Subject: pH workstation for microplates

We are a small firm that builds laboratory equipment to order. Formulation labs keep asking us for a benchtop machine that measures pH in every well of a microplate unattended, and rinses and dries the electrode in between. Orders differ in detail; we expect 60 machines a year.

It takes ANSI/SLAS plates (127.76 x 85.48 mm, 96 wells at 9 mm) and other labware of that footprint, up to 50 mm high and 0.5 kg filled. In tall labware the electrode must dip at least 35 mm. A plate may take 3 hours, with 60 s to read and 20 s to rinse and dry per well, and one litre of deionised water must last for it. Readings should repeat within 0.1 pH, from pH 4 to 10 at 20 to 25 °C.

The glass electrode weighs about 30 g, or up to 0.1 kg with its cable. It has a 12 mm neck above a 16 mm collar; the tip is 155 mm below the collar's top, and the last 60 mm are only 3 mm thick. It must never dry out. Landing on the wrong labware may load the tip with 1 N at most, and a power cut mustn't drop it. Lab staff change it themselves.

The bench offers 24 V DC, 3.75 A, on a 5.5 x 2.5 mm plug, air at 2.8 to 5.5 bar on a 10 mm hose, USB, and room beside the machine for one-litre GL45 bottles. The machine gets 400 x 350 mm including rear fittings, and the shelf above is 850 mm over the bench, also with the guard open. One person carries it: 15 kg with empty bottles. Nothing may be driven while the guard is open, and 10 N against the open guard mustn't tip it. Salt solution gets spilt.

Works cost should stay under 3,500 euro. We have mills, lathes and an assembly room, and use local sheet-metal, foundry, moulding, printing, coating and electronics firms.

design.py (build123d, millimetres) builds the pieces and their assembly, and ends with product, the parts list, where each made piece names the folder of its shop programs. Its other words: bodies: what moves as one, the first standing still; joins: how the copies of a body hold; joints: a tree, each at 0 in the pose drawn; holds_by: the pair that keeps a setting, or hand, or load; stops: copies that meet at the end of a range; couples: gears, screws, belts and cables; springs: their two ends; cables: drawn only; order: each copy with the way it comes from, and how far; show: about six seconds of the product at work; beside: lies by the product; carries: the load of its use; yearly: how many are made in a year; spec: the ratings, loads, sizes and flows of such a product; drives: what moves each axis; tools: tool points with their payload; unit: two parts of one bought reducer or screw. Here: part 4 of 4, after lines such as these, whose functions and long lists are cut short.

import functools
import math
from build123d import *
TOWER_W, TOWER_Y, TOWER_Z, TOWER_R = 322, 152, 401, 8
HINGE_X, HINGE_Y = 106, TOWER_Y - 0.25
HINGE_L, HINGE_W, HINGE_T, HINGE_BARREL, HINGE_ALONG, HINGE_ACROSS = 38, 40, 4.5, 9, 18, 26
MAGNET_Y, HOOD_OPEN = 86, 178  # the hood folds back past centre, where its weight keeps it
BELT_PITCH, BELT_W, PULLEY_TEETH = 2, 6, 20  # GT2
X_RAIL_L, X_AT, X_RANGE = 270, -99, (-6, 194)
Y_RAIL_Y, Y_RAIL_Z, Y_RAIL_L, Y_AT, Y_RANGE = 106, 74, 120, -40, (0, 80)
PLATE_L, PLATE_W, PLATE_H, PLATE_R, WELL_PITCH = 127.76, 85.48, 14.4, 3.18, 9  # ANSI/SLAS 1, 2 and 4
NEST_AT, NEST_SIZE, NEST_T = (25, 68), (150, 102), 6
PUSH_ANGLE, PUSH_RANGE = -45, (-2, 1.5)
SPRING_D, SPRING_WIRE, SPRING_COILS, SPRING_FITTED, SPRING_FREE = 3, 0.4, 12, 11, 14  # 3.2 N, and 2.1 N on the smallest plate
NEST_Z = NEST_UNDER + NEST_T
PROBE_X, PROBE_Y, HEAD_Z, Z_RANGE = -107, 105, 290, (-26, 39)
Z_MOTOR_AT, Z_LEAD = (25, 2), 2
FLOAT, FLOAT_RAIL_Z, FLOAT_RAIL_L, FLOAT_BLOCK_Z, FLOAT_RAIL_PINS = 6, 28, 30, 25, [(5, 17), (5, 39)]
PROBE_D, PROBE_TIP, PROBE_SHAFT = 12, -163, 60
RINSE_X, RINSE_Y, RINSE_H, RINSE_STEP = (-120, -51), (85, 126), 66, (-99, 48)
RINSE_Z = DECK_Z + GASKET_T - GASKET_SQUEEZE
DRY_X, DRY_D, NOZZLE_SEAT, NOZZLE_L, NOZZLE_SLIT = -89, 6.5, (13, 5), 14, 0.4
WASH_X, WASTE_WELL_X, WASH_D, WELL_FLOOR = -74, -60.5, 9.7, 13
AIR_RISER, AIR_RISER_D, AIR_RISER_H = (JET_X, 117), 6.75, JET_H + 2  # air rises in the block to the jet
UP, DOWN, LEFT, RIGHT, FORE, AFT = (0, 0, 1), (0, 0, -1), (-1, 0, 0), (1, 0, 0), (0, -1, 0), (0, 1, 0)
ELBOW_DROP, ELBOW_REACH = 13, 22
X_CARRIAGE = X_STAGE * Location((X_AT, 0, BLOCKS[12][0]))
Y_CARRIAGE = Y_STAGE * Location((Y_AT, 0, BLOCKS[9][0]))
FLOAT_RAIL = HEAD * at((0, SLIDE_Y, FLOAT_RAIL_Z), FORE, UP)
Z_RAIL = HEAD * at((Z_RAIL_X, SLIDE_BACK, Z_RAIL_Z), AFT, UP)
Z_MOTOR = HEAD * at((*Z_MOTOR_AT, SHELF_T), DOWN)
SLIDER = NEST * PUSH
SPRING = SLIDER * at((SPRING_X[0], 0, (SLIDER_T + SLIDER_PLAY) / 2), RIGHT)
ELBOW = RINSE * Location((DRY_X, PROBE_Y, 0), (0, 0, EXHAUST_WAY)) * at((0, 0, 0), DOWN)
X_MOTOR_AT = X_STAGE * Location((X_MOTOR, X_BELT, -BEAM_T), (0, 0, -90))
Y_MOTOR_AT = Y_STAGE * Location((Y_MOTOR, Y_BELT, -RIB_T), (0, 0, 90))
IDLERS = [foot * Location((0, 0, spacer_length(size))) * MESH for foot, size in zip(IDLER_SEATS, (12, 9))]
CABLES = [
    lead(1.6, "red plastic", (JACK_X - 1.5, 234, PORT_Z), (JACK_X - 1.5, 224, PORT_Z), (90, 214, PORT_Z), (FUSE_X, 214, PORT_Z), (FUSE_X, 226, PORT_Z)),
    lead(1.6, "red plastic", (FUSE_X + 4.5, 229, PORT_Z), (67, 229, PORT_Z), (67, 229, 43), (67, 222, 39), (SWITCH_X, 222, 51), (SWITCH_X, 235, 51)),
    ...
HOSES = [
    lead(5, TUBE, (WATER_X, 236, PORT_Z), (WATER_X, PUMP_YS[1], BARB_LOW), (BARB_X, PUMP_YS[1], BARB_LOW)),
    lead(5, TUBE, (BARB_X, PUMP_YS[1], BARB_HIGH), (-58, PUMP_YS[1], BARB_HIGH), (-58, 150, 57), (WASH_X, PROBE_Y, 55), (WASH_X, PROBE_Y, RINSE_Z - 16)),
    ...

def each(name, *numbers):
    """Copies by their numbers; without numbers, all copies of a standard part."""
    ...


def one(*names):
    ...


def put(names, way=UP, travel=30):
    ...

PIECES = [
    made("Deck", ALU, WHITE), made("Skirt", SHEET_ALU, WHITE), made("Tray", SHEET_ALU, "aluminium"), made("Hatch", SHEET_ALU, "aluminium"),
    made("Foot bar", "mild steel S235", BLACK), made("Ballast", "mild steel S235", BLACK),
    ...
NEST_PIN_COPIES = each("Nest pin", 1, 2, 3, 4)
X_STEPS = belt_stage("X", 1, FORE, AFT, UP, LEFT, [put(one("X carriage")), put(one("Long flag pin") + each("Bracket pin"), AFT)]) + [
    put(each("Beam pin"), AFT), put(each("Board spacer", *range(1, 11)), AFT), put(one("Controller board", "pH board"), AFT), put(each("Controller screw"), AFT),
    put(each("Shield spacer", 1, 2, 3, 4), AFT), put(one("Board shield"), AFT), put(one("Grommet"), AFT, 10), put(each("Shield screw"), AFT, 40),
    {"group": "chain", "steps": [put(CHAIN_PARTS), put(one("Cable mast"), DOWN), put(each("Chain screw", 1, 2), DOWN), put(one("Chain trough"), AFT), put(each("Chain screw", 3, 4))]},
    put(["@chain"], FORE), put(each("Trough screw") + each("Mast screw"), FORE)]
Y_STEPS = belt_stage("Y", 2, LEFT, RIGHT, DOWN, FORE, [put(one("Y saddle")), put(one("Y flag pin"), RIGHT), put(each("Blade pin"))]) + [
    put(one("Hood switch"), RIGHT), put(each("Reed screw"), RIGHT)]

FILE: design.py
HEAD_STEPS = [
    put(one("Z slide")), put(each("Rail pin", 5, 6) + one("Short flag pin"), AFT), put(each("Rail pin", 7, 8) + one("Float stop pin"), FORE),
    put(one("Z rail"), AFT), put(each("Z rail screw"), AFT), put(one("Z block"), UP, 110), put(each("Z stop screw"), AFT),
    put(one("Float rail"), FORE), put(each("Float rail screw"), FORE), put(one("Float block"), UP, 40),
    {"group": "bracket", "steps": [put(one("Z bracket")), put(each("Fork sensor", 3), FORE), put(each("Fork screw", 5, 6), FORE)]},
    put(["@bracket"], AFT), put(each("Z block screw"), AFT), put(each("Fork sensor", 4), FORE), put(each("Fork screw", 7, 8), FORE),
    {"group": "holder", "steps": [put(one("Electrode holder")), put(one("Crash pin"), AFT)]}, put(["@holder"], FORE), put(each("Float block screw"), FORE),
    {"group": "z drive", "steps": [
        put(one("Motor shelf")), put(one("Z motor case", "Z motor stator", "Lead screw"), UP, 100), put(each("Z motor washer", 1, 2, 3, 4), DOWN), put(each("Z motor screw"), DOWN),
        {"group": "nut", "steps": [put(one("Nut arm")), put(one("Lead nut")), put(each("Nut screw")), put(one("Cable post")), put(one("Cable post screw"))]},
        put(["@nut"], DOWN, 100)]},
    put(["@z drive"], RIGHT, 60), put(each("Shelf screw"), AFT), put(each("Arm screw")), put(one("Cable guide"), AFT), put(one("Cable guide screw"), AFT),
    put(one("Electrode glass", "Electrode stem", "Electrode cap", "Electrode head", "Electrode sleeve"), DOWN, 60), put(each("Holder screw"), LEFT), put(one("Electrode plug"))]
ORDER = [
    put(one("Deck")), put(each("Frame pin")), put(each("Y beam pin"), DOWN), put(one("Pump rib"), DOWN), put(each("Rib screw", 1, 2)),
    put(one("Ballast"), DOWN), put(each("Ballast screw")),
    {"group": "rinse station", "steps": [
        put(one("Rinse block")), put(one("Air nozzle")), put(one("Air fitting"), DOWN), put(each("Hose barb", 1, 2), DOWN), put(one("Plug screw"), FORE), put(one("Storage tube"), UP, 60)]},
    put(one("Rinse gasket")), put(["@rinse station"]), put(each("Rinse block screw"), DOWN), put(one("Exhaust elbow"), DOWN),
    {"group": "upright", "steps": [
        {"group": "x stage", "steps": X_STEPS}, put(["@x stage"]),
        {"group": "head", "steps": HEAD_STEPS}, put(["@head"], FORE, 100), put(each("Bracket screw"), AFT), put(one("Labware sensor"), AFT), put(each("Post screw"), AFT),
        put(each("Side frame", 1, 2), AFT, 100), put(each("Beam screw"), FORE)]},
    put(["@upright"], UP, 60), put(each("Frame screw"), DOWN), put(one("Drain pump", "Water pump"), RIGHT, 40), put(each("Pump screw"), RIGHT),
    {"group": "y stage", "steps": Y_STEPS}, put(["@y stage"], DOWN, 60), put(each("Rib screw", 3, 4, 5)), put(one("Slot rim")),
    {"group": "nest", "steps": [
        put(one("Nest")), put(NEST_PIN_COPIES + one("Slider pin")), put(one("Button slider"), DOWN), put(one("Nest button")), put(one("Button spring"), DOWN),
        put(one("Y table"), DOWN), put(each("Nest screw"))]},
    put(["@nest"]), put(each("Table screw")), put(one("Y cover")), put(each("Y cover screw")), put(each("Nose screw")),
    {"group": "tray", "steps": [
        put(one("Tray")), put(each("Clinch nut", 1, 2), RIGHT), put(each("Clinch nut", 3, 4), LEFT), put(each("Clinch nut", *range(5, 13))),
        put(each("Bulkhead", 1, 2) + one("Air inlet", "Exhaust outlet", "Fuse holder", "Supply socket", "Power switch"), AFT), put(each("Panel nut", *range(1, 7)), FORE),
        put(one("USB socket"), FORE), put(each("USB screw"), AFT), put(one("Air valve"), UP, 50), put(each("Air part screw"), DOWN)]},
    put(["@tray"], DOWN, 60), put(one("Skirt"), DOWN, 60), put(each("Skirt screw", 1, 2), LEFT), put(each("Skirt screw", 3, 4), RIGHT),
    put(each("Foot bar", 1, 2), DOWN), put(each("Foot bar screw"), DOWN), put(each("Foot", 1, 2, 3, 4), DOWN), put(each("Hatch", 1, 2), DOWN), put(each("Hatch screw"), DOWN),
    {"put": each("Cable tie", 1, 2, 3), "in_place": "tied"},
    put(one("Head cover"), FORE, 80), put(each("Head cover screw", 1), LEFT), put(each("Head cover screw", 2), RIGHT),
    put(one("Shell"), UP, 320),
    {"group": "recess", "steps": [put(one("Recess wall")), put(each("Ceiling nut")), put(one("Light bar"), DOWN), put(each("Light screw"), DOWN)]},
    put(["@recess"], AFT, 100), put(each("Wall screw"), AFT), put(one("Top plate")), put(each("Top screw")), put(each("Hood bumper", 1, 2)), put(one("Rear cover"), AFT), put(each("Rear cover screw"), AFT),
    put(one("Microplate"), UP, 10),
    {"group": "hood", "steps": [
        put(one("Hood wall")), put(one("Hood roof")), put(one("Hood magnet"), LEFT), put(each("Moving leaf", 1) + each("Fixed leaf", 1)), put(each("Moving leaf", 2) + each("Fixed leaf", 2)),
        put(each("Roof sleeve", 1, 2, 3, 4), DOWN), put(each("Hinge plate", 1, 2), DOWN), put(each("Roof screw"), DOWN)]},
    put(["@hood"], UP, 320), put(each("Leaf screw")),
    put(each("Bottle", 1, 2)), put(each("Bottle cap", 1, 2)), put(one("Filter regulator"), AFT), put(one("Supply plug", "Air hose"), AFT, 20), put(one("Hose clip"), AFT, 15),
]


def slide(name, on_body, moves, point, axis, span, **more):
    return {"name": name, "type": "slide", "on": on_body, "moves": moves, "at": list(point), "axis": axis, "range": span, **more}


def rotor(name, on_body, place):
    return {"name": name, "type": "hinge", "on": on_body, "moves": name, "at": list(place.position), "axis": list(Plane(place).z_dir)}


BELT_RATIO = 360 / (PULLEY_TEETH * BELT_PITCH)  # degrees of a pulley for each millimetre
WELL_A1 = (NEST_AT[0] - 5.5 * WELL_PITCH - PROBE_X, PROBE_Y - NEST_AT[1] - 3.5 * WELL_PITCH)
DIP, LIFT, PLATE_LIFT = -19, 38, 10

product = {
    "name": "Automatic pH measurement workstation",
    "yearly": 60,
    "pieces": {name: entry for piece in PIECES for name, entry in piece.items()},
    "bodies": {
        "frame": one("Deck"),
        "x carriage": one("X block", "X carriage", "Cable mast", "Belt clamp", "Z bracket", "Z block", "Nut arm", "Lead nut", "Labware sensor", "Long flag pin")
        + one("Chain end", "Cable post", "Cable post screw") + each("Chain screw", 1, 2) + each("Bracket pin")
        + each("X block screw") + each("Clamp screw", 1, 2) + each("Mast screw") + each("Bracket screw") + each("Z block screw") + each("Post screw")
        + each("Arm screw") + each("Nut screw") + each("Cable tie", 1, 2, 3) + each("Fork sensor", 3) + each("Fork screw", 5, 6),
        "head": one("Z slide", "Z rail", "Motor shelf", "Z motor case", "Z motor stator", "Head cover", "Short flag pin", "Z stop screw", "Cable guide", "Cable guide screw")
        + each("Z rail screw") + each("Rail pin", 5, 6, 7, 8) + each("Z motor washer", 1, 2, 3, 4) + each("Z motor screw") + each("Shelf screw") + each("Head cover screw")
        + one("Float rail", "Float stop pin") + each("Float rail screw") + each("Fork sensor", 4) + each("Fork screw", 7, 8),
        "electrode": one("Electrode holder", "Holder screw", "Electrode glass", "Electrode stem", "Electrode cap", "Electrode head", "Electrode sleeve", "Electrode plug")
        + one("Crash pin", "Float block") + each("Float block screw"),
        "nest": one("Y block", "Y saddle", "Y table", "Nest", "Y flag pin", "Slider pin", "Button spring") + each("Belt clamp", 2) + each("Y block screw")
        + each("Clamp screw", 3, 4) + each("Table screw") + each("Blade pin") + each("Nest screw") + NEST_PIN_COPIES,
        "button": one("Button slider", "Nest button"), "plate": one("Microplate"),
        "hood": one("Hood wall", "Hood roof", "Hood magnet") + each("Hinge plate", 1, 2) + each("Moving leaf", 1, 2) + each("Roof screw") + each("Roof sleeve", 1, 2, 3, 4),
        "x rotor": one("X motor shaft", "Pulley", "Set screw"), "x idler": each("Idler wheel", 1),
        "y rotor": one("Y motor shaft") + each("Pulley", 2) + each("Set screw", 2), "y idler": each("Idler wheel", 2),
        "z rotor": one("Lead screw"),
    },
    "joins": [
        *([pin, "Deck-1", "press"] for pin in each("Frame pin") + each("Y beam pin")), *([pin, "X beam-1", "press"] for pin in each("Beam pin") + each("Rail pin", 1, 2)),
        *([pin, "Y beam-1", "press"] for pin in each("Rail pin", 3, 4)), *([pin, "Z slide-1", "press"] for pin in each("Rail pin", 5, 6, 7, 8) + one("Short flag pin", "Float stop pin")),
        *([pin, "X carriage-1", "press"] for pin in one("Long flag pin") + each("Bracket pin")), *([pin, "Y saddle-1", "press"] for pin in one("Y flag pin") + each("Blade pin")),
        ["Nest button-1", "Button slider-1", "press"], ["Air nozzle-1", "Rinse block-1", "press"], ["Slot rim-1", "Deck-1", "glue"],  # silicone sealant
        *([pin, "Nest-1", "press"] for pin in NEST_PIN_COPIES + one("Slider pin")), *([nut, "Tray-1", "press"] for nut in each("Clinch nut")),
        ["Crash pin-1", "Electrode holder-1", "press"], ["Electrode holder-1", "Electrode head-1", "clamp"], ["Power switch-1", "Tray-1", "snap"],
        ["Hood roof-1", "Hood wall-1", "glue"], ["Hood magnet-1", "Hood wall-1", "glue"],  # acrylic cement; epoxy
        *([part, "Electrode cap-1", "glue"] for part in one("Electrode glass", "Electrode stem", "Electrode head")),  # potted by the electrode's maker
        *([nut, "Recess wall-1", "press"] for nut in each("Ceiling nut")), *([tie, "Cable mast-1", "tie"] for tie in each("Cable tie", 1, 2)), ["Cable tie-3", "Cable post-1", "tie"],
        ["Electrode sleeve-1", "Electrode glass-1", "press"],  # it is stretched over the glass and slides by hand
        ["Supply plug-1", "Supply socket-1", "press"],  # the socket's spring contact holds it, and it pulls out by hand
        ["Air hose-1", "Filter regulator-1", "press"], ["Hose clip-1", "Air hose-1", "crimp"],
        ["Storage tube-1", "Rinse block-1", "rests"],
    ],
    "joints": [
        slide("x", "frame", "x carriage", X_CARRIAGE.position, RIGHT, X_RANGE, after={"z": LIFT}),
        slide("z", "x carriage", "head", Z_RAIL.position, UP, Z_RANGE),
        slide("y", "frame", "nest", Y_CARRIAGE.position, AFT, Y_RANGE),
        slide("float", "head", "electrode", FLOAT_RAIL.position, UP, (0, FLOAT)),
        slide("button", "nest", "button", SPRING.position, list(Plane(SLIDER).x_dir), PUSH_RANGE, after={"plate": PLATE_LIFT}),
        slide("plate", "nest", "plate", (*NEST_AT, NEST_Z), UP, (0, PLATE_LIFT), comes_out=True),  # it is put in and taken out by hand
        {"name": "hood", "type": "hinge", "on": "frame", "moves": "hood", "at": [0, HINGE_Y, TOWER_Z + HINGE_BARREL / 2], "axis": LEFT,
         "range": [0, HOOD_OPEN], "holds_by": ["Fixed leaf-1", "Moving leaf-1"]},  # both hinges hold: 1.9 N m against the hood's 1.55
        rotor("x rotor", "frame", X_MOTOR_AT), rotor("x idler", "frame", IDLERS[0]), rotor("y rotor", "frame", Y_MOTOR_AT), rotor("y idler", "frame", IDLERS[1]),
        rotor("z rotor", "head", Z_MOTOR),
    ],
    "stops": [{"joint": "hood", "at": 0, "between": ["Hood wall-1", "Deck-1"]},
              {"joint": "hood", "at": HOOD_OPEN, "between": ["Hood roof-1", "Hood bumper-1"]},
              *({"joint": "float", "at": end, "between": ["Electrode holder-1", "Float stop pin-1"]} for end in (0, FLOAT)),
              {"joint": "button", "at": PUSH_RANGE[0], "between": ["Button slider-1", "Nest-1"]},
              {"joint": "button", "at": PUSH_RANGE[1], "between": ["Button slider-1", "Slider pin-1"]}],
    "couples": [
        {"follows": "x rotor", "drive": "x", "ratio": BELT_RATIO, "between": ["Belt clamp-1", "Pulley-1"], "belt": "X belt-1"},
        {"follows": "x idler", "drive": "x rotor", "between": ["Idler wheel-1", "Pulley-1"], "belt": "X belt-1"},
        {"follows": "y rotor", "drive": "y", "ratio": BELT_RATIO, "between": ["Belt clamp-2", "Pulley-2"], "belt": "Y belt-1"},
        {"follows": "y idler", "drive": "y rotor", "between": ["Idler wheel-2", "Pulley-2"], "belt": "Y belt-1"},
        {"follows": "z rotor", "drive": "z", "ratio": -360 / Z_LEAD, "between": ["Lead screw-1", "Lead nut-1"], "unit": True},
    ],
    "springs": [{"copy": "Button spring-1", "from": ["nest", list(SPRING.position)], "to": ["button", list((SPRING * Location((0, 0, SPRING_FITTED))).position)]}],
    # Each is rated at half its motor's holding torque at the set current, Z with a screw efficiency of a third.
    # Without current the Z motor's detent, 5 mN m, holds the head, which asks 1 mN m.
    "drives": [
        {"joint": "x", "by": ["X motor case-1", "X motor shaft-1"], "rated": 26, "peak": 46, "speed": 150, "brake": False},
        {"joint": "y", "by": ["Y motor case-1", "Y motor shaft-1"], "rated": 14, "peak": 26, "speed": 100, "brake": False},
        {"joint": "z", "by": ["Z motor case-1", "Lead screw-1"], "rated": 30, "peak": 60, "speed": 25, "brake": False},
    ],
    "tools": [{"on": "Electrode stem-1", "at": [PROBE_X, PROBE_Y, HEAD_Z + PROBE_TIP], "payload_kg": 0.1},
              {"on": "Nest-1", "at": [*NEST_AT, NEST_Z], "payload_kg": 0.5}],
    "cables": CABLES + HOSES,
    "order": ORDER,
    "show": [
        {"light": True, "seconds": 0.2}, {"move": {"z": LIFT}, "seconds": 0.5},
        {"move": {"x": WELL_A1[0], "y": WELL_A1[1]}, "seconds": 0.6}, {"move": {"z": DIP}, "seconds": 0.6}, {"move": {"z": LIFT}, "seconds": 0.5},
        {"move": {"x": WASH_X - PROBE_X}, "seconds": 0.4}, {"move": {"z": -10}, "seconds": 0.4}, {"move": {"z": LIFT}, "seconds": 0.4},
        {"move": {"x": DRY_X - PROBE_X}, "seconds": 0.2}, {"move": {"z": 0}, "seconds": 0.3}, {"move": {"z": LIFT}, "seconds": 0.4},
        {"move": {"x": WELL_A1[0] + 11 * WELL_PITCH, "y": WELL_A1[1] + 7 * WELL_PITCH}, "seconds": 0.9}, {"move": {"z": DIP}, "seconds": 0.6}, {"move": {"z": LIFT}, "seconds": 0.5},
        {"move": {"x": 0, "y": 0}, "seconds": 0.9}, {"move": {"z": 0}, "seconds": 0.4}, {"move": {"hood": 130}, "seconds": 0.8},
    ],
    "carries": [{"on": ["Nest-1"], "newtons": 5}],
    "beside": each("Bottle", 1, 2) + each("Bottle cap", 1, 2),
    "spec": {"grams": 12400 + 2 * 576,
             "size": [None, None, 406], "volts": 24, "watts": 41,
             # All ways lie open to the air in the rinse block; the supply's 5.5 bar end at the regulator.
             "flows": [{"of": "water", "bar": 0, "in": [WASH_X, PROBE_Y, RINSE_Z - 14], "out": [WASTE_WELL_X, PROBE_Y, RINSE_Z - 14], "bore": 2},
                       {"of": "air", "bar": 0, "in": [*AIR_RISER, RINSE_Z - 12], "out": list((ELBOW * Location((ELBOW_REACH - 2, 0, ELBOW_DROP))).position), "bore": NOZZLE_SLIT},
                       {"of": "air", "bar": 0, "in": [DRY_X, PROBE_Y, RINSE_Z + RINSE_H - 2], "out": list((ELBOW * Location((ELBOW_REACH - 2, 0, ELBOW_DROP))).position), "bore": 6}]},
}
